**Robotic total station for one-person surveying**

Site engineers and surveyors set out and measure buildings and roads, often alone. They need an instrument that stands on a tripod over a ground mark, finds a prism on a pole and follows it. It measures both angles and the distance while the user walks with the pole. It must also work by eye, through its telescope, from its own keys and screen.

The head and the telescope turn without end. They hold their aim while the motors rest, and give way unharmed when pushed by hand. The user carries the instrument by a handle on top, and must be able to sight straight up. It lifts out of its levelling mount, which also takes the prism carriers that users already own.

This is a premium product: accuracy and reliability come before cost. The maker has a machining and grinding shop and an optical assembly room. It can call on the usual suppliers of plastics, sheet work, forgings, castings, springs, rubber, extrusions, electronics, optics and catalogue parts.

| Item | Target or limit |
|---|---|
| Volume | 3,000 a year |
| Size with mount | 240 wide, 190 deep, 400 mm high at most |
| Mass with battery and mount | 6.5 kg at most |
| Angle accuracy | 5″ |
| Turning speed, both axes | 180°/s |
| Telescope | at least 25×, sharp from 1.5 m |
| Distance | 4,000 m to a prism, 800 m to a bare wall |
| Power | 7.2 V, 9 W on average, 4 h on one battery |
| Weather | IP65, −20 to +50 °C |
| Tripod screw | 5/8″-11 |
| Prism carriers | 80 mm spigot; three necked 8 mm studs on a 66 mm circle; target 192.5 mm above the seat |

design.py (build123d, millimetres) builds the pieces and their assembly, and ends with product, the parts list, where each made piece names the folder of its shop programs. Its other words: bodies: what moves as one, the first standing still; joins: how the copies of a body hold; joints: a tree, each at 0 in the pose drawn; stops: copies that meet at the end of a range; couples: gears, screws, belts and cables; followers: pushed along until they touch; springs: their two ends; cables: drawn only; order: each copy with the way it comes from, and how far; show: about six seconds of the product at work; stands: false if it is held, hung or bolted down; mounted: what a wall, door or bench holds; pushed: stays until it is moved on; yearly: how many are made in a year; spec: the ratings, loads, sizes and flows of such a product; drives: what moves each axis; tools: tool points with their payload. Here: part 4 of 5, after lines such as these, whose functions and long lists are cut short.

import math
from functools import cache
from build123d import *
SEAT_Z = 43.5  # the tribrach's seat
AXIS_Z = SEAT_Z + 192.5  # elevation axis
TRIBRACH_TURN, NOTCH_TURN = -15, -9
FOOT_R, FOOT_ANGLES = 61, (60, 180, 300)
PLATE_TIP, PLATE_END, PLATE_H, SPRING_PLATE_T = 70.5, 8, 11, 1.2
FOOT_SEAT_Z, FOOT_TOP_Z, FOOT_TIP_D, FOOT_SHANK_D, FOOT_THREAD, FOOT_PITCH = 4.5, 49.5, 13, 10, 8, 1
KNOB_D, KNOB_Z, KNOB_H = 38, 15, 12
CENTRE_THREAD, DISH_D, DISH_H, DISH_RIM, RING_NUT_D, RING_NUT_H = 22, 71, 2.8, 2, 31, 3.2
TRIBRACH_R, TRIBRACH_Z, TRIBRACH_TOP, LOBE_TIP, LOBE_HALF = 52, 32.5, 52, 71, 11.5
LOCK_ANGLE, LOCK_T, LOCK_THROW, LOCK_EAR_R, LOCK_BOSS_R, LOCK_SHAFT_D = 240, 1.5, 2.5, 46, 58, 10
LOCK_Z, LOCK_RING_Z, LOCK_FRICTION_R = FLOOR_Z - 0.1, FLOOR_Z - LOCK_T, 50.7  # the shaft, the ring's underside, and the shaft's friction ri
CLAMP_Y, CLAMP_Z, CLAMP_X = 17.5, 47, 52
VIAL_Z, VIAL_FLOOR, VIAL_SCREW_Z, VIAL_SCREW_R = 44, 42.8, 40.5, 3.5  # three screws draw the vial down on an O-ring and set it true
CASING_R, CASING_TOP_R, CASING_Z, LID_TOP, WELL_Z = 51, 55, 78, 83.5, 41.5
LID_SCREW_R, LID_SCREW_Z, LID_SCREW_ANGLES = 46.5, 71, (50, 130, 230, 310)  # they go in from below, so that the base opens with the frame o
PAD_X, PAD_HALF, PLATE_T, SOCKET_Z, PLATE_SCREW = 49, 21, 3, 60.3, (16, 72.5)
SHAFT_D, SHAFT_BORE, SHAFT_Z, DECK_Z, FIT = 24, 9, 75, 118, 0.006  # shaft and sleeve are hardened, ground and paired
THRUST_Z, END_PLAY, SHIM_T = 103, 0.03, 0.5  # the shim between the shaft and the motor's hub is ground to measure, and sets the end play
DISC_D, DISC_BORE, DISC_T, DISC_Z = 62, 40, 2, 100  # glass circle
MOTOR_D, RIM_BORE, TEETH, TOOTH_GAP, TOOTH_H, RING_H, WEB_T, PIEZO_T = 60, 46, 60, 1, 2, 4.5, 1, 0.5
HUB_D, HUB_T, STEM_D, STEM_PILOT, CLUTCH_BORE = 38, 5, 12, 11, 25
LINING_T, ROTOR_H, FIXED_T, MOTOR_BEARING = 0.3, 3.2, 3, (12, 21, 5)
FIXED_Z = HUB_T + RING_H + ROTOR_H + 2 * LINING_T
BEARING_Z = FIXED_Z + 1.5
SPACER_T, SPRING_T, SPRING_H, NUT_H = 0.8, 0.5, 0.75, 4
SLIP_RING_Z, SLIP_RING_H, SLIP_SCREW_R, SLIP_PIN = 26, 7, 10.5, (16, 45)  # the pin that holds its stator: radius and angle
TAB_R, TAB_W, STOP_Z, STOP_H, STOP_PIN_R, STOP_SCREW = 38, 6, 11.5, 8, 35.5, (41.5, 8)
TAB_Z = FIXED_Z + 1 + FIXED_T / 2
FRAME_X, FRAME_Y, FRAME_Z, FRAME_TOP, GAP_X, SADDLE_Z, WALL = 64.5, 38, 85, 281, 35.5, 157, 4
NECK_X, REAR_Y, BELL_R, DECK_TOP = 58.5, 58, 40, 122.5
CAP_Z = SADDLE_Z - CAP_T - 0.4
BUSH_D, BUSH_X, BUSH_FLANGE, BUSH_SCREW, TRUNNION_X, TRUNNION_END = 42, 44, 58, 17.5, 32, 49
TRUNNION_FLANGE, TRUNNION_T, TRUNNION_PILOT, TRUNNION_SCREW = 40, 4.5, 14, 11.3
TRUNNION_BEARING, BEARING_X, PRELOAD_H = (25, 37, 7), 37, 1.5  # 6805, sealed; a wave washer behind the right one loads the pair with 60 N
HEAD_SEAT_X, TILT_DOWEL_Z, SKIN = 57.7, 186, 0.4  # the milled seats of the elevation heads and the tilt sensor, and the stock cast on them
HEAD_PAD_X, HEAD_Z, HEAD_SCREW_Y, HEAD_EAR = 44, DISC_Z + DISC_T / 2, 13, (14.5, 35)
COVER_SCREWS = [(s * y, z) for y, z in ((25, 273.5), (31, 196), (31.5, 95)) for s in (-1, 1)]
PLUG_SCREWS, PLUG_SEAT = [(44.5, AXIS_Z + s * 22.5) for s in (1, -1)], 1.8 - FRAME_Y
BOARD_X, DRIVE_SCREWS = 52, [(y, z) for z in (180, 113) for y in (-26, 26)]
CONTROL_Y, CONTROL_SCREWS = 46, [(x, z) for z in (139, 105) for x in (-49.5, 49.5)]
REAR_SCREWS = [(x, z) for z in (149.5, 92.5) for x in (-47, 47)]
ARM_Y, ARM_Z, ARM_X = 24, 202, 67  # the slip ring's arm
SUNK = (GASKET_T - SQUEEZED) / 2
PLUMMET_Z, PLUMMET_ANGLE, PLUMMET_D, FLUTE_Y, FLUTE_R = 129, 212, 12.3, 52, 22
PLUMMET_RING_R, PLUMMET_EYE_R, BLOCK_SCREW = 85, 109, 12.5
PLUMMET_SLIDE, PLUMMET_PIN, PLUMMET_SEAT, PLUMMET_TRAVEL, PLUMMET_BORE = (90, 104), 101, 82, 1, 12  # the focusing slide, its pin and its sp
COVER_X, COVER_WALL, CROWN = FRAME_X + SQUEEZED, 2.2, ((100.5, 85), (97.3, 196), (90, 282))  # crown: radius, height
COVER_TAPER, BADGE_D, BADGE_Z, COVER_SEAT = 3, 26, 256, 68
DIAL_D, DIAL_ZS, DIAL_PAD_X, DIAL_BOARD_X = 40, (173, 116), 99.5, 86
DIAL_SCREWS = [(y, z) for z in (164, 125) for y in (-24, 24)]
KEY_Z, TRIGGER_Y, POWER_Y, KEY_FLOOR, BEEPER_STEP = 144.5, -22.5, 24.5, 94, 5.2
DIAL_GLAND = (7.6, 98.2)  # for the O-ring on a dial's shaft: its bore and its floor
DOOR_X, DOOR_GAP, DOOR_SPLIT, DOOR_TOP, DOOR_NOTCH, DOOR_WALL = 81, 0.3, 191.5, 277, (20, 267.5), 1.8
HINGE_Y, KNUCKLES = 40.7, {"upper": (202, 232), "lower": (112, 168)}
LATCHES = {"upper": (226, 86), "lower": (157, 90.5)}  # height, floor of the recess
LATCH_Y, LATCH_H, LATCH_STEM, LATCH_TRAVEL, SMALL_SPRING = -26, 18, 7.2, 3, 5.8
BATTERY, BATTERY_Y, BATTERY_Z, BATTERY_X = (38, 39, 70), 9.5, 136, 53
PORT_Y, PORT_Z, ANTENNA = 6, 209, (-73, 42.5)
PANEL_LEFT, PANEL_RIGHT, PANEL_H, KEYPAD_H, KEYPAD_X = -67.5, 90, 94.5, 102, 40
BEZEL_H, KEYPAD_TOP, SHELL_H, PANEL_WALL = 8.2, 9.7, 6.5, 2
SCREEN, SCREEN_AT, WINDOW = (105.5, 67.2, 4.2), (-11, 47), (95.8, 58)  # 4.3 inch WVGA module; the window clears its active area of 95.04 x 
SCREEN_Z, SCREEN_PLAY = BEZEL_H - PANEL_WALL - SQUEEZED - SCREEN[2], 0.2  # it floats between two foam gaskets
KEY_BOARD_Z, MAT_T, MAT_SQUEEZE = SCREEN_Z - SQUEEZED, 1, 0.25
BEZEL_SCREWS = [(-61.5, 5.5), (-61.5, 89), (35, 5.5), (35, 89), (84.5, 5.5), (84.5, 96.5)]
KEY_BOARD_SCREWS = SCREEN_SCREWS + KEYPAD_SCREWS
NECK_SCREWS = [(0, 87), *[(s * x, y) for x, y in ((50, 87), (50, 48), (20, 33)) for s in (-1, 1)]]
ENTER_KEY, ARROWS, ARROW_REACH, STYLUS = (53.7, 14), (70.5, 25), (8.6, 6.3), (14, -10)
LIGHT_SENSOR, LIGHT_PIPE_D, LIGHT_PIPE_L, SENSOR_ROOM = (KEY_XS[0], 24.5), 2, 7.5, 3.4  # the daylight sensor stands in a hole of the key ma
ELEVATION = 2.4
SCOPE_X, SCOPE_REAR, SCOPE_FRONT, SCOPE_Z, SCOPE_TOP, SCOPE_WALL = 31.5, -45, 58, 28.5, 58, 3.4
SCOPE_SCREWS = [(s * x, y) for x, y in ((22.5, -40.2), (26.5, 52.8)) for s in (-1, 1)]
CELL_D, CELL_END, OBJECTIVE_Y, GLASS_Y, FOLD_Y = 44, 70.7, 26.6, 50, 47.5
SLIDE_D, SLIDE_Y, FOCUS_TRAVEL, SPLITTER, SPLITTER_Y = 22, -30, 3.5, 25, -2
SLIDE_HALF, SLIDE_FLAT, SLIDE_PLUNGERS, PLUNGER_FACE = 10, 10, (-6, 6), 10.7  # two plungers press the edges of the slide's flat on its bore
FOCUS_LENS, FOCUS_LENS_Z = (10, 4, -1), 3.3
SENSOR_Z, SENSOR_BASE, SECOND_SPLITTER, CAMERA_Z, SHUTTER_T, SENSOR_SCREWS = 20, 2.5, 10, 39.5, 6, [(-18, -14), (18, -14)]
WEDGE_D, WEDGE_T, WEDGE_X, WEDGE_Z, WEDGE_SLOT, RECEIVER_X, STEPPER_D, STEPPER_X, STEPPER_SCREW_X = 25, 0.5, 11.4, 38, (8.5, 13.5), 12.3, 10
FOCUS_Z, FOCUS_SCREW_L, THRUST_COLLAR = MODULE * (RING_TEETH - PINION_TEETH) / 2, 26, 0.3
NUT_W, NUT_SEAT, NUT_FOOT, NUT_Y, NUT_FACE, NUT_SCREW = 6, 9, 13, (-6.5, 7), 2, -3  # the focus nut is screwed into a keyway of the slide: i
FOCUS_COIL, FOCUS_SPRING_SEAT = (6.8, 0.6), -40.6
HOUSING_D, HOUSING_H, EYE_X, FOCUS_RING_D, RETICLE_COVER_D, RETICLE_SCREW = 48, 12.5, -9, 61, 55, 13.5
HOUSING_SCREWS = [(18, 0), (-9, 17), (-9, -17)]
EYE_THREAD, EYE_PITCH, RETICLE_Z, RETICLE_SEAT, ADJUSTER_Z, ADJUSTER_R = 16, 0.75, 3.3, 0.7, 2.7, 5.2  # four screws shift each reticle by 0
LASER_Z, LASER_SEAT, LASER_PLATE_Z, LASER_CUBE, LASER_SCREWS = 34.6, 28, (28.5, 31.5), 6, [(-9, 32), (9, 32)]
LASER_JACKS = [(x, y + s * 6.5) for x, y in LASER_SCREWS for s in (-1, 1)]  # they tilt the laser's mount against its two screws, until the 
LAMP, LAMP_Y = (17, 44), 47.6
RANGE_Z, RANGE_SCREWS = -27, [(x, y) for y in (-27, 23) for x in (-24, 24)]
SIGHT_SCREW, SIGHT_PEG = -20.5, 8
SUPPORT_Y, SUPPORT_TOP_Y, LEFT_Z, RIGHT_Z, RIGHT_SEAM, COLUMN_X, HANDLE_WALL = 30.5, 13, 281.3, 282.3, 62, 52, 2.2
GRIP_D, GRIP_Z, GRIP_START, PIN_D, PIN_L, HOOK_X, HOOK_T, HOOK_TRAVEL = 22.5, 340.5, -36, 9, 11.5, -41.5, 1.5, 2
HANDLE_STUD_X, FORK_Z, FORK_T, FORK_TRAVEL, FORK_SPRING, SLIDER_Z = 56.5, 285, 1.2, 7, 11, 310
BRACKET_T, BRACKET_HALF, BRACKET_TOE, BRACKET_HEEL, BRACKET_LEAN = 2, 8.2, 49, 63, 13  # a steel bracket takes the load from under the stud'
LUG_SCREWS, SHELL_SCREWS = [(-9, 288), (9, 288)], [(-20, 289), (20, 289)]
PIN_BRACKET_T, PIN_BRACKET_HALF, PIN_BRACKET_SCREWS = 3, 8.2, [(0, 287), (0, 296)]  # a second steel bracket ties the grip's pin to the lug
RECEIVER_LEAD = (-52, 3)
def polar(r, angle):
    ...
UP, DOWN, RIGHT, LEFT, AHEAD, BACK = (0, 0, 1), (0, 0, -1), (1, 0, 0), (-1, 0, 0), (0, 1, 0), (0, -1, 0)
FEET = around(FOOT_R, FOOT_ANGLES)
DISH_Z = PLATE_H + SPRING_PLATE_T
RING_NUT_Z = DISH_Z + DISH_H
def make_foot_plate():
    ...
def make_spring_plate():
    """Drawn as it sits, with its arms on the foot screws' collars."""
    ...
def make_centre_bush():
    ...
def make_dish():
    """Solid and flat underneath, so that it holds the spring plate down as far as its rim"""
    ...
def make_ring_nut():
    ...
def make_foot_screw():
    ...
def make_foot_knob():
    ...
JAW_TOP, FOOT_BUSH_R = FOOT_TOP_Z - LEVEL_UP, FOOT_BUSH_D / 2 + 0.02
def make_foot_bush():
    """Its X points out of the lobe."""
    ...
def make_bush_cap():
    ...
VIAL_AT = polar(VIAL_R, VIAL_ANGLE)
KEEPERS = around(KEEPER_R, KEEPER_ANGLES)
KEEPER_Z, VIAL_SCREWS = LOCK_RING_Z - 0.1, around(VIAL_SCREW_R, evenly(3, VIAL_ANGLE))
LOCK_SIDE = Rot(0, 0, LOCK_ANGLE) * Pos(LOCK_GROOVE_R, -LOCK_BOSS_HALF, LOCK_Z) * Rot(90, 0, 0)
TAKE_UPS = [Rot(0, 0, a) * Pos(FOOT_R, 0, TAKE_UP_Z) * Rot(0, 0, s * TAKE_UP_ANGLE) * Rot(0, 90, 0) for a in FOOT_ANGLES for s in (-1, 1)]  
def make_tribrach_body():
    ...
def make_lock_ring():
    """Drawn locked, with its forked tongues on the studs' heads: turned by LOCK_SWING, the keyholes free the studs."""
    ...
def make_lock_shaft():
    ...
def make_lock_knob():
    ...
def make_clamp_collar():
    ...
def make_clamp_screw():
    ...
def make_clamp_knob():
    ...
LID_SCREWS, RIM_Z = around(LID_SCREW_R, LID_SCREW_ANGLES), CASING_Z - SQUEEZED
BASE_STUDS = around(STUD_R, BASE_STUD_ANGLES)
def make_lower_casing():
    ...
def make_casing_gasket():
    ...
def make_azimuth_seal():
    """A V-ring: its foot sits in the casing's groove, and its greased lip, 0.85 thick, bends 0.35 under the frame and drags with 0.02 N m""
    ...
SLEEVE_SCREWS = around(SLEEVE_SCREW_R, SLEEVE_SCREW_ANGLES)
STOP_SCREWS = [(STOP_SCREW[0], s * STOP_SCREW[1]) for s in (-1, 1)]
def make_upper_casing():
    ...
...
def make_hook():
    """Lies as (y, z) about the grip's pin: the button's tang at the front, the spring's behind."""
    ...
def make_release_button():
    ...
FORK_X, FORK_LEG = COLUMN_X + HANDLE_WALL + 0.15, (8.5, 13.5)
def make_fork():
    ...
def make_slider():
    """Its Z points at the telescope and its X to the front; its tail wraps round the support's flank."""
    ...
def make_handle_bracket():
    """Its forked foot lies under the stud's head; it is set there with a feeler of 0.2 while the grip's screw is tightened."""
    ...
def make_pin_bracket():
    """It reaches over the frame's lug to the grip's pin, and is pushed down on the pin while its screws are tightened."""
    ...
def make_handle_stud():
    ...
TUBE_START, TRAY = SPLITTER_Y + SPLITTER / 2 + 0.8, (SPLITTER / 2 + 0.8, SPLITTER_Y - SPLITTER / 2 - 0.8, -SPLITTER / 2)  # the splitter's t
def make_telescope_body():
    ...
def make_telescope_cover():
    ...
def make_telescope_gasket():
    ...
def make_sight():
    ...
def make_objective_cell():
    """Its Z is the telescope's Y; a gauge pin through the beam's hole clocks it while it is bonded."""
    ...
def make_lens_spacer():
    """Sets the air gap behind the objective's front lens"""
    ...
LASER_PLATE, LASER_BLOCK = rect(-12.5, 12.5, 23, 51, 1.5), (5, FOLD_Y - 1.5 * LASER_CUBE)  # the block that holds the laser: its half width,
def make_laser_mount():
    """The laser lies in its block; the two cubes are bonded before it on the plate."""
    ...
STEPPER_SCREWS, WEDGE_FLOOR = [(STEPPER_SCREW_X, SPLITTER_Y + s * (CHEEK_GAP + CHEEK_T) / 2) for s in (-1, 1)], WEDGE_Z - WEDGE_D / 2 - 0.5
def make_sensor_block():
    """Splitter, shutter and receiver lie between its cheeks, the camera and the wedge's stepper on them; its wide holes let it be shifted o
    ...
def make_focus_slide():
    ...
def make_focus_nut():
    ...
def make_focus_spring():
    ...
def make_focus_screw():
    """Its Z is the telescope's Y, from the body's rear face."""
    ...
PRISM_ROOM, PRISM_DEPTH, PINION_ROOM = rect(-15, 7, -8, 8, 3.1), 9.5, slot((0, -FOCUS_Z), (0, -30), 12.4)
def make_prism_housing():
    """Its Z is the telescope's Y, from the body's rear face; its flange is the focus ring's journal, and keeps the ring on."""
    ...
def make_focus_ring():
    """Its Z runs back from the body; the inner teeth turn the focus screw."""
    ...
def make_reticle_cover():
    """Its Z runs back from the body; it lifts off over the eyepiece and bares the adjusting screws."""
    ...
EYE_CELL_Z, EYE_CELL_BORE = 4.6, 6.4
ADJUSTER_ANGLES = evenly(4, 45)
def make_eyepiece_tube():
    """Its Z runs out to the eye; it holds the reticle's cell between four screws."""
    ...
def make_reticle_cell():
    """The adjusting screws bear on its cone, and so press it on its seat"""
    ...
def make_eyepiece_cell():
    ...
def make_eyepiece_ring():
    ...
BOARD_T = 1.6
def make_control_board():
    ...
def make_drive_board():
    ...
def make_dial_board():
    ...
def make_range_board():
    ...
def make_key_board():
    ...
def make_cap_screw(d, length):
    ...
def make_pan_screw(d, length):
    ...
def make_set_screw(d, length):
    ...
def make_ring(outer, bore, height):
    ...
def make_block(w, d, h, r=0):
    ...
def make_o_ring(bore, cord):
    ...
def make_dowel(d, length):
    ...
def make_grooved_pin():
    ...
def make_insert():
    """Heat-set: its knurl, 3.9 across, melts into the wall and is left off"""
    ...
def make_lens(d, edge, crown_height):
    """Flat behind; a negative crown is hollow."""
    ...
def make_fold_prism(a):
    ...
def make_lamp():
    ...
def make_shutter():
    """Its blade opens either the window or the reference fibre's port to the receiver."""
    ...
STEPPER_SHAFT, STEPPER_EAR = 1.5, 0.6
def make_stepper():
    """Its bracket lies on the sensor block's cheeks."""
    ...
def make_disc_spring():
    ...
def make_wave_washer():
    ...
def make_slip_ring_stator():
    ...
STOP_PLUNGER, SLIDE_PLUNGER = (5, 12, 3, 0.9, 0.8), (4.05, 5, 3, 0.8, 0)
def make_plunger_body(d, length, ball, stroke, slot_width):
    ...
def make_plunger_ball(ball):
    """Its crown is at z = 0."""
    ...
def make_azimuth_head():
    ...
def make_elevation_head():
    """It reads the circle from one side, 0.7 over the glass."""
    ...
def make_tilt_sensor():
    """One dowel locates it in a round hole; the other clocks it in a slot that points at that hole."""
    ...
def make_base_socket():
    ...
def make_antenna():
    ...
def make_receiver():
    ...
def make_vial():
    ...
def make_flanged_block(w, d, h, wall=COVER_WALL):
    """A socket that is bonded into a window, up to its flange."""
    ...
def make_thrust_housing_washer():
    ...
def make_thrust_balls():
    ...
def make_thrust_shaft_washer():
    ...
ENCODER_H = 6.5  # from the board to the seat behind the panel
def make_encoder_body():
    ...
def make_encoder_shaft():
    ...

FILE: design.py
# The objective, from the front: a lens of S-FPL51, air, and a crown of S-FPL51 cemented to a flint of N-SF5; a radius above 0 is centred behind
# The focusing doublet is SF6 and S-LAH66, 2 and 1 thick, with a flat front and radii of -9 and 13.5.
OBJECTIVE_D, SPACER_BORE = 40, 38.6
FRONT_LENS_R1, FRONT_LENS_R2, FRONT_LENS_T, OBJECTIVE_GAP = 113, -103.5, 5, 0.3
OBJECTIVE_R1, OBJECTIVE_R2, OBJECTIVE_R3, OBJECTIVE_T1, OBJECTIVE_T2 = 43.5, -98, 125, 8.5, 2.5


def sag(radius, r):
    return radius - math.copysign(math.sqrt(radius**2 - r**2), radius)


FLINT_Z = sag(OBJECTIVE_R3, OBJECTIVE_D / 2)  # the flint's edge stands on z = 0
CROWN_TOP = FLINT_Z + OBJECTIVE_T2 + OBJECTIVE_T1


def objective_lens(low, thickness, r_top, r_low):
    """A lens between two round faces."""
    with BuildPart() as lens:
        with BuildSketch(Plane.XZ):
            with BuildLine():
                a, b = [ThreePointArc(*[(r, z - sag(radius, r)) for r in (0, OBJECTIVE_D / 4, OBJECTIVE_D / 2)]) for z, radius in ((low + thickness, r_top), (low, r_low))]
                Line(a @ 0, b @ 0)
                Line(a @ 1, b @ 1)
            make_face()
        revolve(axis=Axis.Z)
    return lens.part


def make_objective_flint():
    return objective_lens(FLINT_Z, OBJECTIVE_T2, OBJECTIVE_R2, OBJECTIVE_R3)


def make_objective_crown():
    return objective_lens(FLINT_Z + OBJECTIVE_T2, OBJECTIVE_T1, OBJECTIVE_R1, OBJECTIVE_R2)


def make_objective_front_lens():
    return objective_lens(CROWN_TOP + OBJECTIVE_GAP, FRONT_LENS_T, FRONT_LENS_R1, FRONT_LENS_R2)



BODY = Rot(0, 0, -90)
TRIBRACH = BODY * Rot(0, 0, TRIBRACH_TURN)
BASE = TRIBRACH * Rot(0, 0, NOTCH_TURN)
SCOPE = BODY * Pos(0, 0, AXIS_Z) * Rot(ELEVATION, 0, 0)
FACE = BODY * PANEL
PLUMB = BODY * PLUMMET
FLIP = Rot(180, 0, 0)


def on(frame, at, along=UP, across=None):
    """A place in a frame, with its Z along a direction."""
    across = across or (AHEAD if abs(along[0]) > 0.9 else RIGHT if not along[0] else UP)
    return frame * Location(Plane(at, x_dir=across, z_dir=along))


def lift(z):
    return Pos(0, 0, z)


LOCK = on(TRIBRACH, (0, 0, LOCK_Z), (*polar(1, LOCK_ANGLE), 0), (*polar(1, LOCK_ANGLE + 90), 0))
CLAMP = on(TRIBRACH, (CLAMP_X, CLAMP_Y, CLAMP_Z), RIGHT)
CONNECTOR = on(BASE, (PAD_X, 0, SOCKET_Z), RIGHT)
TRUNNIONS = [SCOPE * Pos(s * TRUNNION_X, 0, 0) * Rot(0, s * 90, 0) for s in (1, -1)]
BUSHES = [on(BODY, (s * BUSH_X, 0, AXIS_Z), (s, 0, 0)) for s in (1, -1)]
HUBS = [BODY * lift(SHAFT_Z) * FLIP, TRUNNIONS[0] * lift(TRUNNION_L)]  # azimuth, elevation: what turns
STATORS = [BASE * lift(SHAFT_Z) * Rot(0, 180, 0), BODY * Pos(TRUNNION_END, 0, AXIS_Z) * Rot(0, 90, 0)]  # and what stands
RINGS = [HUBS[0] * lift(HUB_T), STATORS[1] * lift(FIXED_Z) * FLIP]  # the elevation's toothed ring stands still
ROTORS = [STATORS[0] * lift(HUB_T + RING_H + LINING_T), HUBS[1] * lift(HUB_T + LINING_T + ROTOR_H) * FLIP]
DISC_HUB = TRUNNIONS[1] * lift(TRUNNION_L)
HEADS = BODY * Pos(-TRUNNION_END, 0, AXIS_Z) * Rot(0, -90, 0)
SLIP_RINGS = [STATORS[0] * lift(SLIP_RING_Z), HEADS * Rot(0, 0, 90) * lift(ARM_X - TRUNNION_END - SLIP_RING_H)]
SIGHT_LINE = on(SCOPE, (0, 0, 0), AHEAD)
HOUSING = SIGHT_LINE * lift(SCOPE_REAR)
REAR = on(SCOPE, (0, SCOPE_REAR, 0), BACK)
SLIDE = SIGHT_LINE * lift(SLIDE_Y)
SLIDE_PLUNGER_AT = [on(SLIDE, (0, PLUNGER_FACE, z), AHEAD) for z in SLIDE_PLUNGERS]
SENSORS = SCOPE * Pos(0, SPLITTER_Y, SENSOR_Z + SENSOR_BASE)
WEDGE = on(SCOPE, (WEDGE_X, SPLITTER_Y, WEDGE_Z), RIGHT)
EYES = [REAR * Pos(EYE_X, 0, HOUSING_H), PLUMB * lift(PLUMMET_EYE_R)]
SCOPE_SIDES = [SCOPE, SCOPE * Rot(0, 180, 0)]
BLOCK = BODY * Rot(0, 0, PLUMMET_ANGLE) * lift(DECK_TOP)
DIAL_AXES = [on(BODY, (DIAL_BOARD_X, 0, z), RIGHT) for z in DIAL_ZS]
PLUNGER_GAP = 0.1  # set nearly home: the ball presses with 29 N, which holds the tab on its pin up to 1 N m, over the clutch's slip
PLUNGERS = [on(at, (STOP_PIN_R, TAB_W / 2 + PLUNGER_GAP, TAB_Z), BACK) for at in STATORS]
LATCH_AT = [on(BODY, (-floor, LATCH_Y, z), LEFT) for z, floor in LATCHES.values()]
ANTENNA_WAY = on(BODY, *ANTENNA_LEAD)
GRIP = on(BODY, (GRIP_START + 0.2, 0, GRIP_Z), RIGHT)
SLIDER = on(BODY, (COLUMN_X - 0.05, SLIDER_Y, SLIDER_Z), LEFT, BACK)
BOARDS = {"control": on(BODY, (0, CONTROL_Y, 0), AHEAD, LEFT), "drive": on(BODY, (BOARD_X, 0, 0), RIGHT), "dial": on(BODY, (DIAL_BOARD_X - BOARD_T, 0, 0), RIGHT),
          "key": FACE * lift(KEY_BOARD_Z - BOARD_T), "range": on(SCOPE, (0, 0, RANGE_Z), DOWN, LEFT)}
PLUGS = [(s, at) for s in (1, -1) for at in COVER_SCREWS]

if __name__ == "__main__":
    cap, pan = make_cap_screw, make_pan_screw
    foot_screw, foot_knob, foot_bush, bush_cap, ring_nut, stud = make_foot_screw(), make_foot_knob(), make_foot_bush(), make_bush_cap(), make_ring_nut(), make_stud()
    hub, toothed_ring, intermediate_disc, fixed_disc, preload_nut, stop_holder = make_motor_hub(), make_toothed_ring(), make_intermediate_disc(), make_fixed_disc(), make_preload_nut(), make_stop_holder()
    trunnion, trunnion_bush, scope_cover, sight, dial, latch = make_trunnion(), make_trunnion_bush(), make_telescope_cover(), make_sight(), make_dial(), make_latch()
    eyepiece_tube, eyepiece_cell, eyepiece_ring, washer = make_eyepiece_tube(), make_eyepiece_cell(), make_eyepiece_ring(), make_ring(9, 3.2, 0.8)
    assembly = Compound(children=[
        TRIBRACH * make_foot_plate(),  # Foot plate-1
        TRIBRACH * lift(PLATE_H) * make_spring_plate(),  # Spring plate-1
        TRIBRACH * make_centre_bush(),  # Centre bush-1
        TRIBRACH * lift(DISH_Z) * make_dish(),  # Dish-1
        *[TRIBRACH * lift(RING_NUT_Z + k * RING_NUT_H) * ring_nut for k in (0, 1)],  # Ring nut
        *[TRIBRACH * Pos(*at) * foot_screw for at in FEET],  # Foot screw
        *[TRIBRACH * Pos(*at, KNOB_Z) * foot_knob for at in FEET],  # Foot knob
        *[TRIBRACH * Pos(*at, FOOT_TOP_Z) * washer for at in FEET],  # Travel washer
        *[TRIBRACH * Pos(*at, FOOT_TOP_Z + 0.8) * pan(3, 6) for at in FEET],  # Travel screw
        *[TRIBRACH * Pos(*at) * Rot(0, 0, a) * foot_bush for at, a in zip(FEET, FOOT_ANGLES)],  # Foot bush
        *[TRIBRACH * at * lift(FOOT_BUSH_R + 4) * make_set_screw(2.5, 4) for at in TAKE_UPS],  # Take-up screw
        *[TRIBRACH * Pos(*at, TRIBRACH_TOP) * bush_cap for at in FEET],  # Bush cap
        TRIBRACH * make_tribrach_body(),  # Tribrach body-1
        TRIBRACH * Pos(*VIAL_AT, VIAL_Z) * make_vial(),  # Circular vial-1
        TRIBRACH * Pos(*VIAL_AT, (VIAL_FLOOR + VIAL_Z) / 2) * make_o_ring(11, 1.5),  # Vial cushion-1
        *[on(TRIBRACH * Pos(*VIAL_AT), (*at, VIAL_SCREW_Z), DOWN) * cap(2, 6) for at in VIAL_SCREWS],  # Vial screw
        TRIBRACH * lift(LOCK_RING_Z) * make_lock_ring(),  # Lock ring-1
        *[on(TRIBRACH, (*at, KEEPER_Z), DOWN) * washer for at in KEEPERS],  # Keeper washer
        *[on(TRIBRACH, (*at, KEEPER_Z - 0.8), DOWN) * pan(3, 5) for at in KEEPERS],  # Keeper screw
        LOCK * make_lock_shaft(),  # Lock shaft-1
        LOCK * lift(LOCK_FRICTION_R) * make_o_ring(8, 1),  # Lock friction ring-1
        LOCK * lift(LOCK_BOSS_R + 0.4) * make_lock_knob(),  # Lock knob-1
        TRIBRACH * LOCK_SIDE * lift(0.1) * make_set_screw(3, 6),  # Lock retaining screw-1
        CLAMP * make_clamp_collar(),  # Clamp collar-1
        CLAMP * make_clamp_screw(),  # Clamp screw-1
        CLAMP * lift(10.5) * make_clamp_knob(),  # Clamp knob-1

        BASE * make_lower_casing(),  # Lower casing-1
        BASE * lift(RIM_Z - SUNK) * make_casing_gasket(),  # Casing gasket-1
        BASE * make_upper_casing(),  # Upper casing-1
        BASE * make_azimuth_seal(),  # Azimuth seal-1
        *[on(BASE, (*at, LID_SCREW_Z), DOWN) * cap(2.5, 12) for at in LID_SCREWS],  # Casing screw
        *[BASE * Pos(*at, SEAT_Z) * stud for at in BASE_STUDS],  # Stud
        BASE * lift(WELL_Z - 1.2) * make_ring(12.2, 0, 1),  # Plummet window-1

        CONNECTOR * make_connector_plate(),  # Connector plate-1
        CONNECTOR * lift(PLATE_T) * make_base_socket(),  # Base socket-1
        CONNECTOR * lift(PLATE_T) * make_connector_cap(),  # Connector cap-1
        CONNECTOR * Pos(-PLATE_SCREW[0], PLATE_SCREW[1] - SOCKET_Z, PLATE_T) * pan(2.5, 6),  # Plate screw-1
        CONNECTOR * Pos(PLATE_SCREW[0], PLATE_SCREW[1] - SOCKET_Z, PLATE_T + 0.85) * pan(2.5, 8),  # Strap screw-1
        BASE * make_sleeve(),  # Sleeve-1
        *[on(BASE, (*at, CASING_Z), DOWN) * cap(3, 8) for at in SLEEVE_SCREWS],  # Sleeve screw
        BASE * lift(THRUST_Z) * make_thrust_housing_washer(),  # Thrust bearing race-1
        BASE * lift(THRUST_Z) * make_thrust_balls(),  # Thrust bearing balls-1
        BODY * lift(THRUST_Z) * make_thrust_shaft_washer(),  # Thrust bearing washer-1
        BODY * make_azimuth_shaft(),  # Azimuth shaft-1
        HUBS[0] * lift(-SHIM_T) * make_hub_shim(),  # Hub shim-1
        *[at * make_ring(DISC_D, DISC_BORE, DISC_T) for at in (BASE * lift(DISC_Z), DISC_HUB * lift(DISC_SEAT))],  # Encoder disc

        *[at * hub for at in HUBS],  # Motor hub
        *[at * Pos(*xy, 2.3) * cap(2.5, 8) for at in (*HUBS, DISC_HUB) for xy in HUB_SCREWS],  # Hub screw
        *[at * toothed_ring for at in RINGS],  # Toothed ring
        *[at * lift(-PIEZO_T) * make_ring(MOTOR_D, RIM_BORE, PIEZO_T) for at in RINGS],  # Piezo ring
        *[at * Pos(*xy, WEB_T) * cap(2, 4) for at in RINGS for xy in RING_SCREWS],  # Ring screw
        *[at * intermediate_disc for at in ROTORS],  # Intermediate disc
        *[at * lift(-LINING_T) * make_drive_lining() for at in ROTORS],  # Drive lining
        *[at * lift(ROTOR_H) * make_clutch_lining() for at in ROTORS],  # Clutch lining
        *[at * lift(FIXED_Z) * fixed_disc for at in STATORS],  # Fixed disc
        *[at * lift(BEARING_Z) * make_ring(21, 15.3, 5) for at in STATORS],  # Motor bearing outer
        *[at * lift(BEARING_Z) * make_ring(14.9, 12, 5) for at in HUBS],  # Motor bearing inner
        *[at * lift(BEARING_Z + MOTOR_BEARING[2]) * make_spring_spacer() for at in HUBS],  # Spring spacer
        *[at * lift(NUT_Z - SPRING_H) * make_disc_spring() for at in HUBS],  # Preload spring
        *[at * lift(NUT_Z) * preload_nut for at in HUBS],  # Preload nut
        *[at * lift(STOP_Z) * stop_holder for at in STATORS],  # Stop holder
        *[at * Pos(*xy, STOP_Z + STOP_H - 2.7) * cap(2.5, 10) for at in STATORS for xy in STOP_SCREWS],  # Holder screw
        *[at * make_plunger_body(*STOP_PLUNGER) for at in PLUNGERS],  # Stop plunger
        *[at * lift(PLUNGER_GAP) * make_plunger_ball(STOP_PLUNGER[2]) for at in PLUNGERS],  # Plunger ball
        *[on(at, (STOP_PIN_R, -TAB_W / 2 - 10, TAB_Z), BACK) * make_set_screw(4, 10) for at in STATORS],  # Stop pin
        *[at * make_slip_ring_stator() for at in SLIP_RINGS],  # Slip ring stator
        *[at * make_ring(16, STEM_PILOT - 0.16, SLIP_RING_H - 0.5) for at in SLIP_RINGS],  # Slip ring rotor
        STATORS[0] * Pos(*polar(*SLIP_PIN), FIXED_Z + 0.5) * make_dowel(2, 14),  # Slip ring pin-1
        *[SLIP_RINGS[1] * Pos(*at, SLIP_RING_H + 1) * pan(2, 4) for at in SLIP_SCREWS],  # Slip ring screw

        BODY * make_frame(),  # Frame-1
        *[BODY * Pos(*at, DECK_TOP) * cap(3, 8) for at in FLANGE_SCREWS],  # Flange screw
        *[BODY * Rot(0, 0, a) * make_azimuth_head() for a in (0, 180)],  # Azimuth read head
        *[on(BODY, (s * (HEAD_PAD_X + 2), y * HEAD_SCREW_Y, HEAD_Z), (s, 0, 0)) * pan(2.5, 6) for s in (1, -1) for y in (-1, 1)],  # Azimuth head screw
        *[at * trunnion for at in TRUNNIONS],  # Trunnion
        *[at * Pos(*xy, TRUNNION_T - 2.6) * cap(2.5, 8) for at in TRUNNIONS for xy in TRUNNION_SCREWS],  # Trunnion screw
        *[at * lift(JOURNAL_Z) * make_ring(28.8, TRUNNION_BEARING[0], TRUNNION_BEARING[2]) for at in TRUNNIONS],  # Trunnion bearing inner
        *[at * lift(BEARING_X - BUSH_X) * make_ring(TRUNNION_BEARING[1], 29.2, TRUNNION_BEARING[2]) for at in BUSHES],  # Trunnion bearing outer
        BUSHES[0] * lift(BEARING_X + TRUNNION_BEARING[2] - BUSH_X) * make_wave_washer(),  # Wave washer-1
        BUSHES[1] * lift(BEARING_X + TRUNNION_BEARING[2] - BUSH_X) * make_bearing_spacer(),  # Bearing spacer-1
        *[at * trunnion_bush for at in BUSHES],  # Trunnion bush
        *[at * Pos(*xy, 4) * cap(3, 8) for at in BUSHES for xy in BUSH_SCREWS],  # Bush screw
        DISC_HUB * make_disc_hub(),  # Disc hub-1
        *[HEADS * Rot(0, 0, a) * lift(HEAD_SEAT_X - TRUNNION_END) * make_elevation_head() for a in (0, 180)],  # Elevation read head
        *[on(BODY, (-HEAD_SEAT_X - 2.5, *at), LEFT) * pan(2.5, 6) for at in HEAD_BOSSES],  # Elevation head screw
        on(BODY, (-ARM_X - 1, 0, AXIS_Z), RIGHT) * make_slip_ring_arm(),  # Slip ring arm-1
        on(BODY, (-ARM_X - 1, ARM_Y, ARM_Z), LEFT) * pan(2.5, 6),  # Arm screw-1
        *[on(BODY, (x, PLUG_SEAT, z), BACK) * pan(3, 4) for x, z in PLUG_SCREWS],  # Access screw
        *[at * make_ring(4.5, 1.2, 4) for at in (BODY * Pos(*RECEIVER_LEAD, FRAME_TOP - 4.4), ANTENNA_WAY * lift(2.2))],  # Wire seal
        *[on(BODY, (3.5 - BOARD_X, *at), LEFT) * make_dowel(2, 6) for at in TILT_DOWELS],  # Tilt sensor dowel
        BODY * make_tilt_sensor(),  # Tilt sensor-1
        *[on(BODY, (-BOARD_X - 2, *at), LEFT) * pan(2.5, 6) for at in TILT_SCREWS],  # Tilt sensor screw
        BOARDS["drive"] * make_drive_board(),  # Drive board-1
        *[on(BODY, (BOARD_X + BOARD_T, *at), RIGHT) * pan(2.5, 6) for at in DRIVE_SCREWS],  # Drive board screw
        BOARDS["control"] * make_control_board(),  # Control board-1
        *[on(BODY, (x, CONTROL_Y + BOARD_T, z), AHEAD) * pan(2.5, 6) for x, z in CONTROL_SCREWS],  # Control board screw
        BODY * lift(CAP_Z) * make_saddle_cap(),  # Saddle cap-1
        BLOCK * make_prism_block(),  # Prism block-1
        BLOCK * lift(BLOCK_H) * make_fold_prism(PLUMMET_PRISM),  # Plummet prism-1
        *[BODY * Pos(*at, DECK_TOP + 2.5) * pan(2.5, 6) for at in BLOCK_SCREWS],  # Block screw
        PLUMB * make_plummet_tube(),  # Plummet tube-1
        PLUMB * make_plummet_mount(),  # Plummet mount-1
        PLUMB * lift(PLUMMET_TUBE[1]) * make_ring(10, 0, 1),  # Plummet glass-1
        PLUMB * lift(PLUMMET_SEAT) * make_plummet_spring(),  # Plummet spring-1
        PLUMB * make_plummet_slide(),  # Plummet slide-1
        on(PLUMB, (3.3, 0, PLUMMET_PIN), RIGHT) * make_dowel(2, 6),  # Plummet pin-1
        PLUMB * lift(PLUMMET_LENS) * FLIP * make_lens(8, 2.6, 1.1),  # Plummet objective-1
        PLUMB * lift(PLUMMET_SEALS[0]) * make_o_ring(18.5, 1),  # Plummet ring seal-1
        PLUMB * lift(PLUMMET_SEALS[1]) * make_o_ring(13.5, 1),  # Plummet neck seal-1
        PLUMB * lift(PLUMMET_RING_R) * make_plummet_ring(),  # Plummet ring-1

        on(BODY, (FRAME_X - SUNK, 0, 0), RIGHT) * make_right_gasket(),  # Right gasket-1
        on(BODY, (-COVER_X - SUNK, 0, 0), RIGHT) * make_left_gasket(),  # Left gasket-1
        on(BODY, (0, REAR_Y - SUNK, 0), AHEAD, LEFT) * make_rear_gasket(),  # Rear gasket-1
        BODY * make_right_cover(),  # Right cover-1
        BODY * make_left_cover(),  # Left cover-1
        BODY * make_rear_cover(),  # Rear cover-1
        *[on(BODY, (s * COVER_SEAT, *at), (s, 0, 0)) * cap(2.5, 8) for s, at in PLUGS],  # Cover screw
        *[on(BODY, (x, REAR_Y + 3, z), AHEAD) * cap(2.5, 8) for x, z in REAR_SCREWS],  # Rear cover screw
        BOARDS["dial"] * make_dial_board(),  # Dial board-1
        *[on(BODY, (DIAL_BOARD_X - BOARD_T, *at), LEFT) * pan(2.2, 6) for at in DIAL_SCREWS],  # Dial board screw
        *[at * lift(ENCODER_H) * make_encoder_body() for at in DIAL_AXES],  # Dial encoder
        *[at * lift(ENCODER_H) * make_encoder_shaft() for at in DIAL_AXES],  # Dial encoder shaft
        *[at * lift((DIAL_GLAND[1] + DIAL_PAD_X) / 2 - DIAL_BOARD_X) * make_o_ring(6, 1) for at in DIAL_AXES],  # Dial seal
        on(BODY, (DIAL_PAD_X - COVER_WALL, 0, KEY_Z), LEFT) * make_ring(9, 0, 0.3),  # Beeper vent-1
        *[at * lift(DIAL_PAD_X - DIAL_BOARD_X) * make_dial_ring() for at in DIAL_AXES],  # Dial ring
        *[at * lift(DIAL_PAD_X - DIAL_BOARD_X + 1.3) * dial for at in DIAL_AXES],  # Dial
        on(BODY, (KEY_FLOOR - COVER_WALL, TRIGGER_Y, KEY_Z), RIGHT) * make_trigger_key(),  # Trigger key-1
        on(BODY, (KEY_FLOOR - COVER_WALL, POWER_Y, KEY_Z), RIGHT) * make_power_key(),  # Power key-1
        BODY * make_upper_door(),  # Upper door-1
        BODY * make_lower_door(),  # Lower door-1
        *[on(BODY, (-DOOR_X - DOOR_GAP, HINGE_Y, z), way) * make_grooved_pin() for low, high in KNUCKLES.values() for z, way in ((low - 5.2, UP), (high + 5.2, DOWN))],  # Hinge pin
        *[at * latch for at in LATCH_AT],  # Latch
        *[at * lift(-LATCH_STEM - 1) * make_latch_bolt() for at in LATCH_AT],  # Latch bolt
        *[at * lift(-LATCH_STEM - 1) * FLIP * pan(2.2, 6) for at in LATCH_AT],  # Latch screw
        *[on(at, (2.5, 0, -5), RIGHT) * make_latch_spring() for at in (*LATCH_AT, on(BODY, (HOOK_X - 5, 3.1, GRIP_Z), LEFT))],  # Latch spring
        on(BODY, (-BATTERY_X, *BATTERY_AT), LEFT) * make_block(BATTERY[1], BATTERY[2], BATTERY[0], 5),  # Battery-1
        on(BODY, (-BATTERY_X, *CONTACTS_AT), LEFT) * make_flanged_block(18, 8, 7, CONTACTS_SUNK + COVER_WALL),  # Battery contacts-1
        on(BODY, (CONTACTS_SUNK + 0.5 - BATTERY_X, *CONTACTS_AT), LEFT) * make_battery_gasket(),  # Battery gasket-1
        on(BODY, (-DOOR_X, *BATTERY_AT), LEFT) * make_door_gasket(),  # Door gasket-1
        *[on(BODY, (COVER_WALL - DOOR_X, LATCH_Y + y, z), RIGHT) * make_catch_cup() for y, (z, floor) in zip((2.1, 1.2), LATCHES.values())],  # Catch cup
        on(BODY, (-DOOR_X, PORT_Y, PORT_Z), LEFT) * make_flanged_block(17, 22, 10),  # USB sockets-1
        BODY * Pos(*ANTENNA, FRAME_TOP - 0.6) * make_antenna(),  # Antenna-1

        FACE * lift(NECK_FACE - SUNK) * make_panel_gasket(),  # Panel gasket-1
        FACE * make_back_shell(),  # Back shell-1
        *[FACE * Pos(*at, PANEL_WALL - SHELL_H) * pan(3, 8) for at in NECK_SCREWS],  # Neck screw
        *[FACE * Pos(*at) * make_insert() for at in BEZEL_SCREWS],  # Insert
        FACE * lift(-SUNK) * make_bezel_gasket(),  # Bezel gasket-1
        FACE * make_bezel(),  # Bezel-1
        *[FACE * Pos(*at, 4.2) * cap(2.5, 8) for at in BEZEL_SCREWS],  # Bezel screw
        FACE * Pos(*SCREEN_AT, SCREEN_Z) * make_block(*SCREEN, 1),  # Screen-1
        *[FACE * Pos(*SCREEN_AT, z - SUNK) * make_screen_gasket() for z in (SCREEN_Z + SCREEN[2], KEY_BOARD_Z)],  # Screen gasket
        FACE * Pos(*LIGHT_SENSOR, KEYPAD_TOP - LIGHT_PIPE_L) * make_ring(LIGHT_PIPE_D, 0, LIGHT_PIPE_L),  # Light pipe-1
        FACE * make_key_mat(),  # Key mat-1
        BOARDS["key"] * make_key_board(),  # Key board-1
        *[on(FACE, (*at, KEY_BOARD_Z - BOARD_T), DOWN) * pan(2.2, 6) for at in KEY_BOARD_SCREWS],  # Key board screw
        on(FACE, (PANEL_RIGHT - 1.5, *STYLUS), RIGHT) * make_stylus(),  # Stylus-1

        SCOPE * make_telescope_body(),  # Telescope body-1
        on(SCOPE, (3 - TRUNNION_X, 0, 0), RIGHT) * make_ring(9.4, 6, 4.5),  # Cable bush-1
        *[at * lift(SCOPE_Z - SUNK) * make_telescope_gasket() for at in SCOPE_SIDES],  # Telescope gasket
        *[at * scope_cover for at in SCOPE_SIDES],  # Telescope cover
        *[at * Pos(*xy, SCOPE_Z + 3.2) * cap(2.5, 8) for at in SCOPE_SIDES for xy in SCOPE_SCREWS],  # Telescope cover screw
        *[at * lift(SCOPE_TOP) * sight for at in SCOPE_SIDES],  # Sight
        *[at * Pos(0, SIGHT_SCREW, SCOPE_TOP + 1.1) * pan(2.2, 6) for at in SCOPE_SIDES],  # Sight screw
        *[on(at, (LAMP[0], LAMP_Y, LAMP[1]), AHEAD) * make_lamp() for at in SCOPE_SIDES],  # Lamp
        SIGHT_LINE * make_objective_cell(),  # Objective cell-1
        SIGHT_LINE * lift(OBJECTIVE_Y) * make_objective_flint(),  # Objective flint-1
        SIGHT_LINE * lift(OBJECTIVE_Y) * make_objective_crown(),  # Objective crown-1
        SIGHT_LINE * lift(OBJECTIVE_Y + CROWN_TOP - sag(OBJECTIVE_R1, SPACER_BORE / 2)) * make_lens_spacer(),  # Lens spacer-1
        SIGHT_LINE * lift(OBJECTIVE_Y) * make_objective_front_lens(),  # Objective front lens-1
        SIGHT_LINE * lift(GLASS_Y) * make_ring(41, 0, 3),  # Front glass-1
        on(SCOPE, (0, FOLD_Y, 0), DOWN, AHEAD) * make_fold_prism(5),  # Laser prism-1
        SCOPE * Pos(0, SPLITTER_Y, TRAY[2]) * make_block(SPLITTER, SPLITTER, SPLITTER),  # Beam splitter-1
        SCOPE * make_sensor_block(),  # Sensor block-1
        *[SCOPE * Pos(*at, SENSOR_Z + SENSOR_BASE) * pan(2.5, 6) for at in SENSOR_SCREWS],  # Sensor block screw
        SENSORS * make_block(SECOND_SPLITTER, SECOND_SPLITTER, SECOND_SPLITTER),  # Second splitter-1
        SCOPE * Pos(0, SPLITTER_Y, CAMERA_Z) * make_block(14, 14, 3.5, 1),  # Tracking camera-1
        SENSORS * Pos(SECOND_SPLITTER / 2, 0) * make_shutter(),  # Shutter-1
        SENSORS * Pos(RECEIVER_X + 4.5, 0) * make_block(9, 10, 10),  # Range receiver-1
        SCOPE * make_stepper(),  # Attenuator motor-1
        WEDGE * make_ring(STEPPER_SHAFT, 0, STEPPER_X[1] - 1 - WEDGE_X),  # Attenuator shaft-1
        WEDGE * make_ring(WEDGE_D, STEPPER_SHAFT + 0.02, WEDGE_T),  # Grey wedge-1
        *[SCOPE * Pos(*at, CAMERA_Z + STEPPER_EAR) * pan(1.6, 4) for at in STEPPER_SCREWS],  # Attenuator screw
        SCOPE * make_laser_mount(),  # Laser mount-1
        *[SCOPE * Pos(*at, LASER_PLATE_Z[1]) * pan(2.5, 8) for at in LASER_SCREWS],  # Laser mount screw
        *[SCOPE * Pos(*at, LASER_SEAT + 4) * make_set_screw(2.5, 4) for at in LASER_JACKS],  # Laser jack screw
        on(SCOPE, (0, LASER_BLOCK[1] - 18.5, LASER_Z), AHEAD) * make_ring(6, 0, 18),  # Laser-1
        SCOPE * Pos(0, FOLD_Y - LASER_CUBE, LASER_PLATE_Z[1]) * make_block(LASER_CUBE, LASER_CUBE, LASER_CUBE),  # Reference pick-off-1
        SCOPE * Pos(0, FOLD_Y, LASER_PLATE_Z[1]) * make_block(LASER_CUBE, LASER_CUBE, LASER_CUBE),  # Laser mirror-1
        SCOPE * Pos(0, FOLD_Y, LASER_PLATE_Z[1] + LASER_CUBE) * make_ring(5, 0, 7),  # Tracking laser-1
        BOARDS["range"] * make_range_board(),  # Range board-1
        *[on(SCOPE, (*at, RANGE_Z - BOARD_T), DOWN) * pan(2.5, 6) for at in RANGE_SCREWS],  # Range board screw
        SLIDE * make_focus_slide(),  # Focus slide-1
        SLIDE * lift(FOCUS_LENS_Z) * FLIP * make_lens(*FOCUS_LENS),  # Focus lens-1
        *[at * make_plunger_body(*SLIDE_PLUNGER) for at in SLIDE_PLUNGER_AT],  # Slide plunger
        *[at * lift(SLIDE_D / 2 - PLUNGER_FACE) * make_plunger_ball(SLIDE_PLUNGER[2]) for at in SLIDE_PLUNGER_AT],  # Slide plunger ball
        SCOPE * Pos(0, SLIDE_Y, 0) * make_focus_nut(),  # Focus nut-1
        SCOPE * Pos(0, SLIDE_Y + NUT_SCREW, NUT_FOOT) * pan(2.5, 8),  # Focus nut screw-1
        on(SCOPE, (0, FOCUS_SPRING_SEAT, FOCUS_Z), AHEAD) * make_focus_spring(),  # Focus spring-1
        HOUSING * Pos(0, -FOCUS_Z, 0) * Rot(0, 0, -90) * make_focus_screw(),  # Focus screw-1
        HOUSING * Pos(0, -FOCUS_Z, 1.95) * make_o_ring(3.2, 1),  # Focus seal-1
        HOUSING * make_prism_housing(),  # Prism housing-1
        *[REAR * Pos(*at, 3.2) * cap(2.5, 8) for at in HOUSING_SCREWS],  # Housing screw
        HOUSING * Pos(EYE_X / 2, 0, -PRISM_DEPTH) * make_block(18, 14, 9, 2),  # Erecting prism-1
        REAR * make_focus_ring(),  # Focus ring-1
        REAR * make_reticle_cover(),  # Reticle cover-1
        *[REAR * Pos(0, s * RETICLE_SCREW, HOUSING_H + 1.2) * pan(2, 5) for s in (-1, 1)],  # Reticle cover screw
        *[at * eyepiece_tube for at in EYES],  # Eyepiece tube

        *[at * make_reticle_cell() for at in EYES],  # Reticle cell
        *[at * lift(RETICLE_Z) * make_ring(8, 0, 1.5) for at in EYES],  # Reticle
        *[on(at * Rot(0, 0, a), (ADJUSTER_R + 5, 0, ADJUSTER_Z), RIGHT) * make_set_screw(1.6, 5) for at in EYES for a in ADJUSTER_ANGLES],  # Reticle adjusting screw
        *[at * lift(EYE_CELL_Z) * eyepiece_cell for at in EYES],  # Eyepiece cell
        *[at * lift(EYE_CELL_Z + 8.3) * FLIP * make_lens(8, 1.9, 1.2) for at in EYES],  # Eyepiece lens
        *[at * lift(EYE_CELL_Z) * eyepiece_ring for at in EYES],  # Eyepiece ring

        BODY * make_left_inner_support(),  # Left inner support-1
        BODY * make_left_outer_support(),  # Left outer support-1
        *[on(BODY, (-FRAME_X, *at), LEFT) * pan(2.9, 13) for at in LUG_SCREWS],  # Lug screw
        *[on(BODY, (2.5 - FRAME_X, *at), RIGHT) * pan(2.2, 9.5) for at in SHELL_SCREWS],  # Support screw
        BODY * make_receiver(),  # Remote receiver-1
        on(BODY, (HOOK_X - HOOK_T / 2, 0, GRIP_Z), RIGHT) * make_hook(),  # Hook-1
        on(BODY, (BUTTON_AT[0], -13, BUTTON_AT[1]), BACK) * make_release_button(),  # Release button-1
        BODY * make_pin_bracket(),  # Pin bracket-1
        *[on(BODY, (-FRAME_X - PIN_BRACKET_T, *at), LEFT) * pan(3, 8) for at in PIN_BRACKET_SCREWS],  # Pin bracket screw
        BODY * Pos(HANDLE_STUD_X, 0, FRAME_TOP) * make_handle_stud(),  # Handle stud-1
        GRIP * make_grip_washer(),  # Grip washer-1
        GRIP * lift(GRIP_WASHER_T) * make_grip(),  # Grip-1
        GRIP * FLIP * make_grip_pin(),  # Grip pin-1
        BODY * make_handle_bracket(),  # Handle bracket-1
        on(BODY, (BRACKET_X + BRACKET_T, 0, GRIP_Z), RIGHT) * cap(6, 16),  # Grip screw-1
        BODY * make_right_inner_support(),  # Right inner support-1
        BODY * make_right_outer_support(),  # Right outer support-1
        BODY * make_fork(),  # Fork-1
        SLIDER * make_slider(),  # Slider-1
        on(BODY, (FORK_X + FORK_T, SLIDER_Y, SLIDER_Z), RIGHT) * pan(2.2, 5.5),  # Slider screw-1
        on(BODY, (FORK_X + FORK_T / 2, 13.5, FORK_Z + 7), AHEAD) * make_fork_spring(),  # Fork spring-1
    ])


YELLOW, GREY, DARK, BLACK = "#ecc62f plastic", "#8d8a8c plastic", "#4d4c49 plastic", "#1d1d1f plastic"
ANODISED = "black anodised"
CASTING, COVER, STAINLESS, BRASS, ALUMINIUM = "aluminium A380", "PC-ABS", "stainless steel 303", "brass C360", "aluminium 6061-T6"
MADE = {
    "Foot plate": (CASTING, "#3a3b3d paint"), "Spring plate": ("stainless spring steel 301", "blackened steel"), "Centre bush": (BRASS, "nickel"), "Dish": ("free-cutting steel 11SMnPb30", "chrome"),
    "Ring nut": (BRASS, "chrome"), "Foot screw": (STAINLESS, "stainless steel"), "Foot knob": ("ABS", BLACK), "Foot bush": (BRASS, "nickel"), "Bush cap": ("TPE", "#2c2d30 plastic"),
    "Tribrach body": (CASTING, "#3a3b3f paint"), "Lock ring": ("stainless spring steel 301", "stainless steel"), "Lock shaft": (STAINLESS, "stainless steel"), "Lock knob": ("ABS", BLACK),
    "Clamp collar": (ALUMINIUM, ANODISED), "Clamp screw": (STAINLESS, "stainless steel"), "Clamp knob": ("ABS", BLACK),
    "Lower casing": (CASTING, "#2f3032 paint"), "Upper casing": (CASTING, "#2f3032 paint"), "Stud": (STAINLESS, "stainless steel"), "Connector plate": (COVER, "#2c2d30 plastic"),
    "Connector cap": ("rubber EPDM", "black rubber"), "Sleeve": ("alloy steel 42CrMo4", "ground steel"), "Azimuth shaft": ("alloy steel 42CrMo4", "ground steel"),
    "Motor hub": (STAINLESS, "stainless steel"), "Clutch lining": ("PET", "#5a4632 plastic"),
    "Fixed disc": (CASTING, "aluminium"), "Preload nut": (STAINLESS, "stainless steel"), "Stop holder": (STAINLESS, "stainless steel"),
    "Frame": (CASTING, "#8d8a8c paint"), "Trunnion": (STAINLESS, "stainless steel"), "Trunnion bush": (STAINLESS, "stainless steel"), "Disc hub": (STAINLESS, "stainless steel"),
    "Slip ring arm": ("stainless steel 304", "stainless steel"), "Saddle cap": ("aluminium 5052-H32", "#8d8a8c paint"), "Prism block": (ALUMINIUM, ANODISED),
    "Plummet tube": (ALUMINIUM, ANODISED), "Plummet mount": (ALUMINIUM, "#8d8a8c paint"), "Plummet ring": ("ABS", "#2c2d30 plastic"),
    **{f"{name} gasket": ("foam", "black foam") for name in ("Right", "Left", "Rear", "Panel", "Bezel", "Telescope", "Casing", "Battery")},  # closed-cell
    "Azimuth seal": ("rubber NBR", "black rubber"), "Catch cup": (COVER, YELLOW),
    "Right cover": (COVER, YELLOW), "Left cover": (COVER, YELLOW), "Rear cover": (COVER, DARK), "Upper door": (COVER, YELLOW), "Lower door": (COVER, YELLOW),
    "Dial": ("ABS", BLACK), "Dial ring": ("PC", "#b5482a plastic"), "Trigger key": ("silicone", "#f0c22a rubber"), "Power key": ("silicone", "#9fb58a rubber"),
    "Latch": ("acetal (POM)", "#2c2d30 plastic"), "Latch bolt": ("stainless steel 304", "stainless steel"), "Latch spring": ("stainless spring steel 301", "stainless steel"),
    "Back shell": (COVER, DARK), "Bezel": (COVER, DARK), "Key mat": ("silicone", "#dcdccb rubber"), "Stylus": ("acetal (POM)", BLACK),
    "Control board": ("FR4", "green"), "Drive board": ("FR4", "green"), "Dial board": ("FR4", "green"), "Key board": ("FR4", "green"), "Range board": ("FR4", "green"),
    "Telescope body": (CASTING, "#3a3b3d paint"), "Telescope cover": (COVER, YELLOW), "Sight": ("ABS", BLACK), "Objective cell": (ALUMINIUM, ANODISED),
    "Laser mount": (ALUMINIUM, ANODISED), "Focus slide": (BRASS, "brass"), "Focus nut": ("phosphor bronze", "bronze"), "Focus screw": (STAINLESS, "stainless steel"),
    "Prism housing": (ALUMINIUM, ANODISED), "Focus ring": ("acetal (POM)", "#333436 plastic"), "Reticle cover": (COVER, "#3a383b plastic"),
    "Eyepiece tube": (BRASS, "black paint"), "Eyepiece cell": (ALUMINIUM, ANODISED), "Eyepiece ring": ("ABS", "#2c2d30 plastic"),
    "Left inner support": (COVER, GREY), "Left outer support": (COVER, YELLOW), "Right inner support": (COVER, GREY), "Right outer support": (COVER, YELLOW),
    "Hook": ("stainless steel 304", "stainless steel"), "Release button": ("ABS", "#2c2d30 plastic"), "Handle stud": (STAINLESS, "stainless steel"), "Grip": ("aluminium 6063-T6", "#8d8a8c paint"),
    "Grip washer": ("stainless steel 304", "stainless steel"), "Grip pin": (STAINLESS, "stainless steel"), "Fork": ("stainless steel 304", "stainless steel"), "Slider": (COVER, GREY), "Fork spring": ("stainless spring steel 301", "stainless steel"),
    **{f"{name} spacer": ("stainless steel 304", "stainless steel") for name in ("Spring", "Bearing")}, "Lens spacer": (ALUMINIUM, ANODISED), "Sensor block": (ALUMINIUM, ANODISED),
    "Reticle cell": (BRASS, "brass"), "Plummet slide": (BRASS, "brass"), "Plummet spring": ("stainless spring steel 301", "stainless steel"), "Door gasket": ("foam", "black foam"),
    "Hub shim": ("spring steel", "ground steel"), "Screen gasket": ("foam", "black foam"), "Focus spring": ("stainless spring steel 301", "stainless steel"), "Handle bracket": ("stainless steel 304", "stainless steel"),
    "Pin bracket": ("stainless steel 304", "stainless steel"),
}
STANDARD = {
    "ISO4762 M2x4": ["Ring screw"], "ISO4762 M2.5x10": ["Holder screw"], "ISO4762 M3x8": ["Sleeve screw", "Flange screw", "Bush screw"], "ISO4762 M6x16": ["Grip screw"],
    "ISO4762 M2x6": ["Vial screw"], "ISO4762 M2.5x12": ["Casing screw"],
    "ISO4762 M2.5x8": ["Hub screw", "Trunnion screw", "Cover screw", "Rear cover screw", "Bezel screw", "Telescope cover screw", "Housing screw"],
    "ISO7045 M1.6x4": ["Attenuator screw"], "ISO7045 M2x4": ["Slip ring screw"], "ISO7045 M2x5": ["Reticle cover screw"], "ISO7045 M3x4": ["Access screw"], "ISO7045 M3x5": ["Keeper screw"],
    "ISO7045 M2.5x8": ["Strap screw", "Laser mount screw", "Focus nut screw"], "ISO7045 M3x6": ["Travel screw"], "ISO7045 M3x8": ["Neck screw", "Pin bracket screw"],
    "ISO7045 M2.5x6": ["Plate screw", "Azimuth head screw", "Elevation head screw", "Arm screw", "Tilt sensor screw", "Drive board screw", "Control board screw", "Block screw", "Sensor block screw", "Range board screw"],
    "TAPPING 2.2x5.5": ["Slider screw"], "TAPPING 2.2x6": ["Dial board screw", "Latch screw", "Key board screw", "Sight screw"], "TAPPING 2.2x9.5": ["Support screw"], "TAPPING 2.9x13": ["Lug screw"],
    "ISO4026 M3x6": ["Lock retaining screw"], "ISO4026 M4x10": ["Stop pin"], "ISO4026 M2.5x4": ["Laser jack screw", "Take-up screw"], "ISO4026 M1.6x5": ["Reticle adjusting screw"],
    "ORING 11x1.5": ["Vial cushion"], "ORING 8x1": ["Lock friction ring"], "ORING 6x1": ["Dial seal"], "ORING 3.2x1": ["Focus seal"], "ORING 18.5x1": ["Plummet ring seal"], "ORING 13.5x1": ["Plummet neck seal"],
    "ISO2338 2x14": ["Slip ring pin"], "ISO2338 2x6": ["Tilt sensor dowel", "Plummet pin"],
    "INSERT M2.5x4": ["Insert"], "BEARING 6801": ["Motor bearing outer", "Motor bearing inner"], "BEARING 6805": ["Trunnion bearing outer", "Trunnion bearing inner"],
}
THRUST, SLIP, DIAL_ENCODER = "thrust ball bearing 51106, 30 x 47 x 11", "through-bore slip ring 25 x 7 with a forked tab, 6 ways, 2.5 A each, rotor leads from its bore", "rotary encoder 11 mm, 20 detents, 20 pulses, shaft 15"
OBJECTIVE = "cemented ED doublet 40 mm, ground to the radii given, coated 400-900 nm"
MOTOR = "frameless ultrasonic ring motor 60 mm, 0.5 N m, 2 phases, 130 V 40 kHz, 5 W"
STEPPER = "stepper motor 10 mm with a bracket, 20 steps, bipolar, 5 V 100 mA a phase, 0.2 mN m"
PLUNGER, SMOOTH_PLUNGER = "ball plunger M5 x 12, slot, steel, heavy spring, 19 to 30 N", "smooth ball plunger 4 x 5, acetal ball, 2.5 to 6.5 N"
UNITS = {  # what it is sold as, material, finish, grams
    "Travel washer": ("washer ISO 7093 M3, 3.2 x 9 x 0.8", "stainless steel", "stainless steel", 0.35), "Keeper washer": ("washer ISO 7093 M3, 3.2 x 9 x 0.8", "stainless steel", "stainless steel", 0.35),
    "Circular vial": ("circular vial 15 mm in a mount with three M2 threads, 10 minutes in 2 mm", "brass", "#c9d8b0 glass", 5), "Plummet window": ("glass window 12.2 x 1", "glass", "clear", 0.3),
    "Base socket": ("round panel socket, 6 poles, IP67, RS-232C and 7.2 V, 2.5 A a pole", "brass", "nickel", 7),
    "Thrust bearing race": (THRUST, "bearing steel 100Cr6", "ground steel", 25.5), "Thrust bearing washer": (THRUST, "bearing steel 100Cr6", "ground steel", 26.2),
    "Thrust bearing balls": (THRUST, "bearing steel 100Cr6 balls in a pressed steel cage", "bright steel", 17.2),
    "Encoder disc": ("absolute encoder circle, chrome on glass, 62 x 40 x 2", "glass", "clear", 9),
    "Toothed ring": (MOTOR, "phosphor bronze", "bronze", 52), "Piezo ring": (MOTOR, "PZT ceramic", "#c9c3b0 ceramic", 4.5),
    "Intermediate disc": (MOTOR, "aluminium", "aluminium", 19), "Drive lining": (MOTOR, "filled polyimide", "#5a4632 plastic", 0.5),
    "Preload spring": ("disc spring 25 x 12.2 x 0.5, 1.35 high, 240 N", "spring steel", "blackened steel", 1.5),
    "Wave washer": ("wave washer for a 37 mm bearing, 36.6 x 31 x 0.4, 60 N at 1.5", "spring steel", "blackened steel", 0.9),
    "Stop plunger": (PLUNGER, "mild steel", "blackened steel", 1.3), "Plunger ball": (PLUNGER, "hardened steel", "hardened steel", 0.11),
    "Slide plunger": (SMOOTH_PLUNGER, "brass", "brass", 0.3), "Slide plunger ball": (SMOOTH_PLUNGER, "acetal (POM)", "white plastic", 0.02),
    "Slip ring stator": (SLIP, "PBT", BLACK, 8), "Slip ring rotor": (SLIP, "PBT", "brass", 3),
    "Azimuth read head": ("encoder read head, LED and line sensor, 5 V 30 mA, radial flange", "aluminium", ANODISED, 12),
    "Elevation read head": ("reflective encoder read head, LED and line sensor, 5 V 30 mA, axial ears", "aluminium", ANODISED, 5),
    "Tilt sensor": ("two-axis liquid tilt sensor, 6 minutes, 5 V 20 mA", "aluminium", ANODISED, 45),
    "Plummet prism": ("right-angle prism 7 mm", "glass", "clear", 0.4), "Plummet objective": ("achromatic doublet 8 mm, f 20 mm", "glass", "clear", 0.45),
    "Plummet glass": ("glass window 10 x 1", "glass", "clear", 0.2), "Beeper vent": ("self-adhesive acoustic vent 9 mm, water-repellent polyester mesh", "PET", BLACK, 0.02),
    "Dial encoder": (DIAL_ENCODER, "zinc steel", "zinc steel", 4), "Dial encoder shaft": (DIAL_ENCODER, "aluminium", "aluminium", 1.05),
    "Battery": ("lithium-ion battery pack 7.2 V 5.2 Ah with protection circuit and thermistor", "PC", BLACK, 197),
    "Battery contacts": ("spring contact block, 3 poles, 5 A", "PBT", BLACK, 2), "USB sockets": ("panel socket, USB A and mini-B, IP67 unmated", "PBT", BLACK, 6),
    "Antenna": ("stub antenna 2.4 GHz, 50 mm", "TPE", "black rubber", 7), "Screen": ("4.3 inch WVGA touch screen module with graphics controller and frame memory, SPI, 3.3 V 0.8 W", "glass", "#d3c6c4 plastic", 62),
    "Light pipe": ("round light pipe 2 x 7.5", "PC", "clear", 0.03),
    "Lamp": ("LED lamp 8 mm with lens and flange, 3 V 60 mA", "acrylic", "clear", 0.8), "Objective flint": (OBJECTIVE, "glass", "clear glass", 15.5), "Objective crown": (OBJECTIVE, "glass", "clear glass", 23),
    "Objective front lens": ("biconvex ED lens 40 mm, f 110 mm, coated 400-900 nm", "glass", "clear glass", 14.5),
    "Front glass": ("coated glass window 41 x 3", "glass", "clear", 10), "Laser prism": ("right-angle prism 5 mm", "glass", "clear", 0.2),
    "Beam splitter": ("dichroic beam splitter cube 25 mm", "glass", "clear", 39), "Second splitter": ("dichroic beam splitter cube 10 mm, 690 and 850 nm", "glass", "clear", 2.5),
    "Tracking camera": ("CMOS image sensor module with 850 nm filter, 3.3 V 80 mA", "ceramic", BLACK, 2),
    "Range receiver": ("avalanche photodiode module with filter, bias supply and 200 MHz preamplifier, 5 V 30 mA", "brass", "nickel", 4),
    "Shutter": ("solenoid shutter with a port for the reference fibre, 5 V 100 mA", "aluminium", ANODISED, 2.5),
    "Attenuator motor": (STEPPER, "zinc steel", "zinc steel", 3.5), "Attenuator shaft": (STEPPER, "stainless steel", "stainless steel", 0.13),
    "Grey wedge": ("circular variable neutral density filter 25 x 0.5, density 0 to 5", "glass", "#55565a glass", 0.6),
    "Laser": ("laser diode module 690 nm, class 3R, with collimator, coaxial lead and monitor photodiode, 2.3 V 40 mA", "brass", "brass", 3.5), "Laser mirror": ("dichroic mirror cube 6 mm, 690 and 850 nm", "glass", "clear", 0.55),
    "Reference pick-off": ("beam sampler cube 6 mm with a fibre pigtail", "glass", "clear", 0.7), "Tracking laser": ("laser diode module 850 nm, beam 1.5 degrees, class 1, 3 V 60 mA", "brass", "brass", 1),
    "Focus lens": ("negative doublet 10 mm, f -18.7 mm, ground to the radii given", "glass", "clear", 1.3), "Erecting prism": ("cemented Porro prism pair, 9 mm offset", "glass", "clear", 6),
    "Reticle": ("etched reticle 8 x 1.5", "glass", "clear", 0.2), "Eyepiece lens": ("cemented eyepiece triplet 8 mm, f 7.5 mm", "glass", "clear", 0.5),
    "Hinge pin": ("grooved pin ISO 8745, 2 x 12, stainless", "stainless steel", "stainless steel", 0.3), "Cable bush": ("slit rubber cable bush for a 9 mm hole", "rubber EPDM", "black rubber", 0.2),
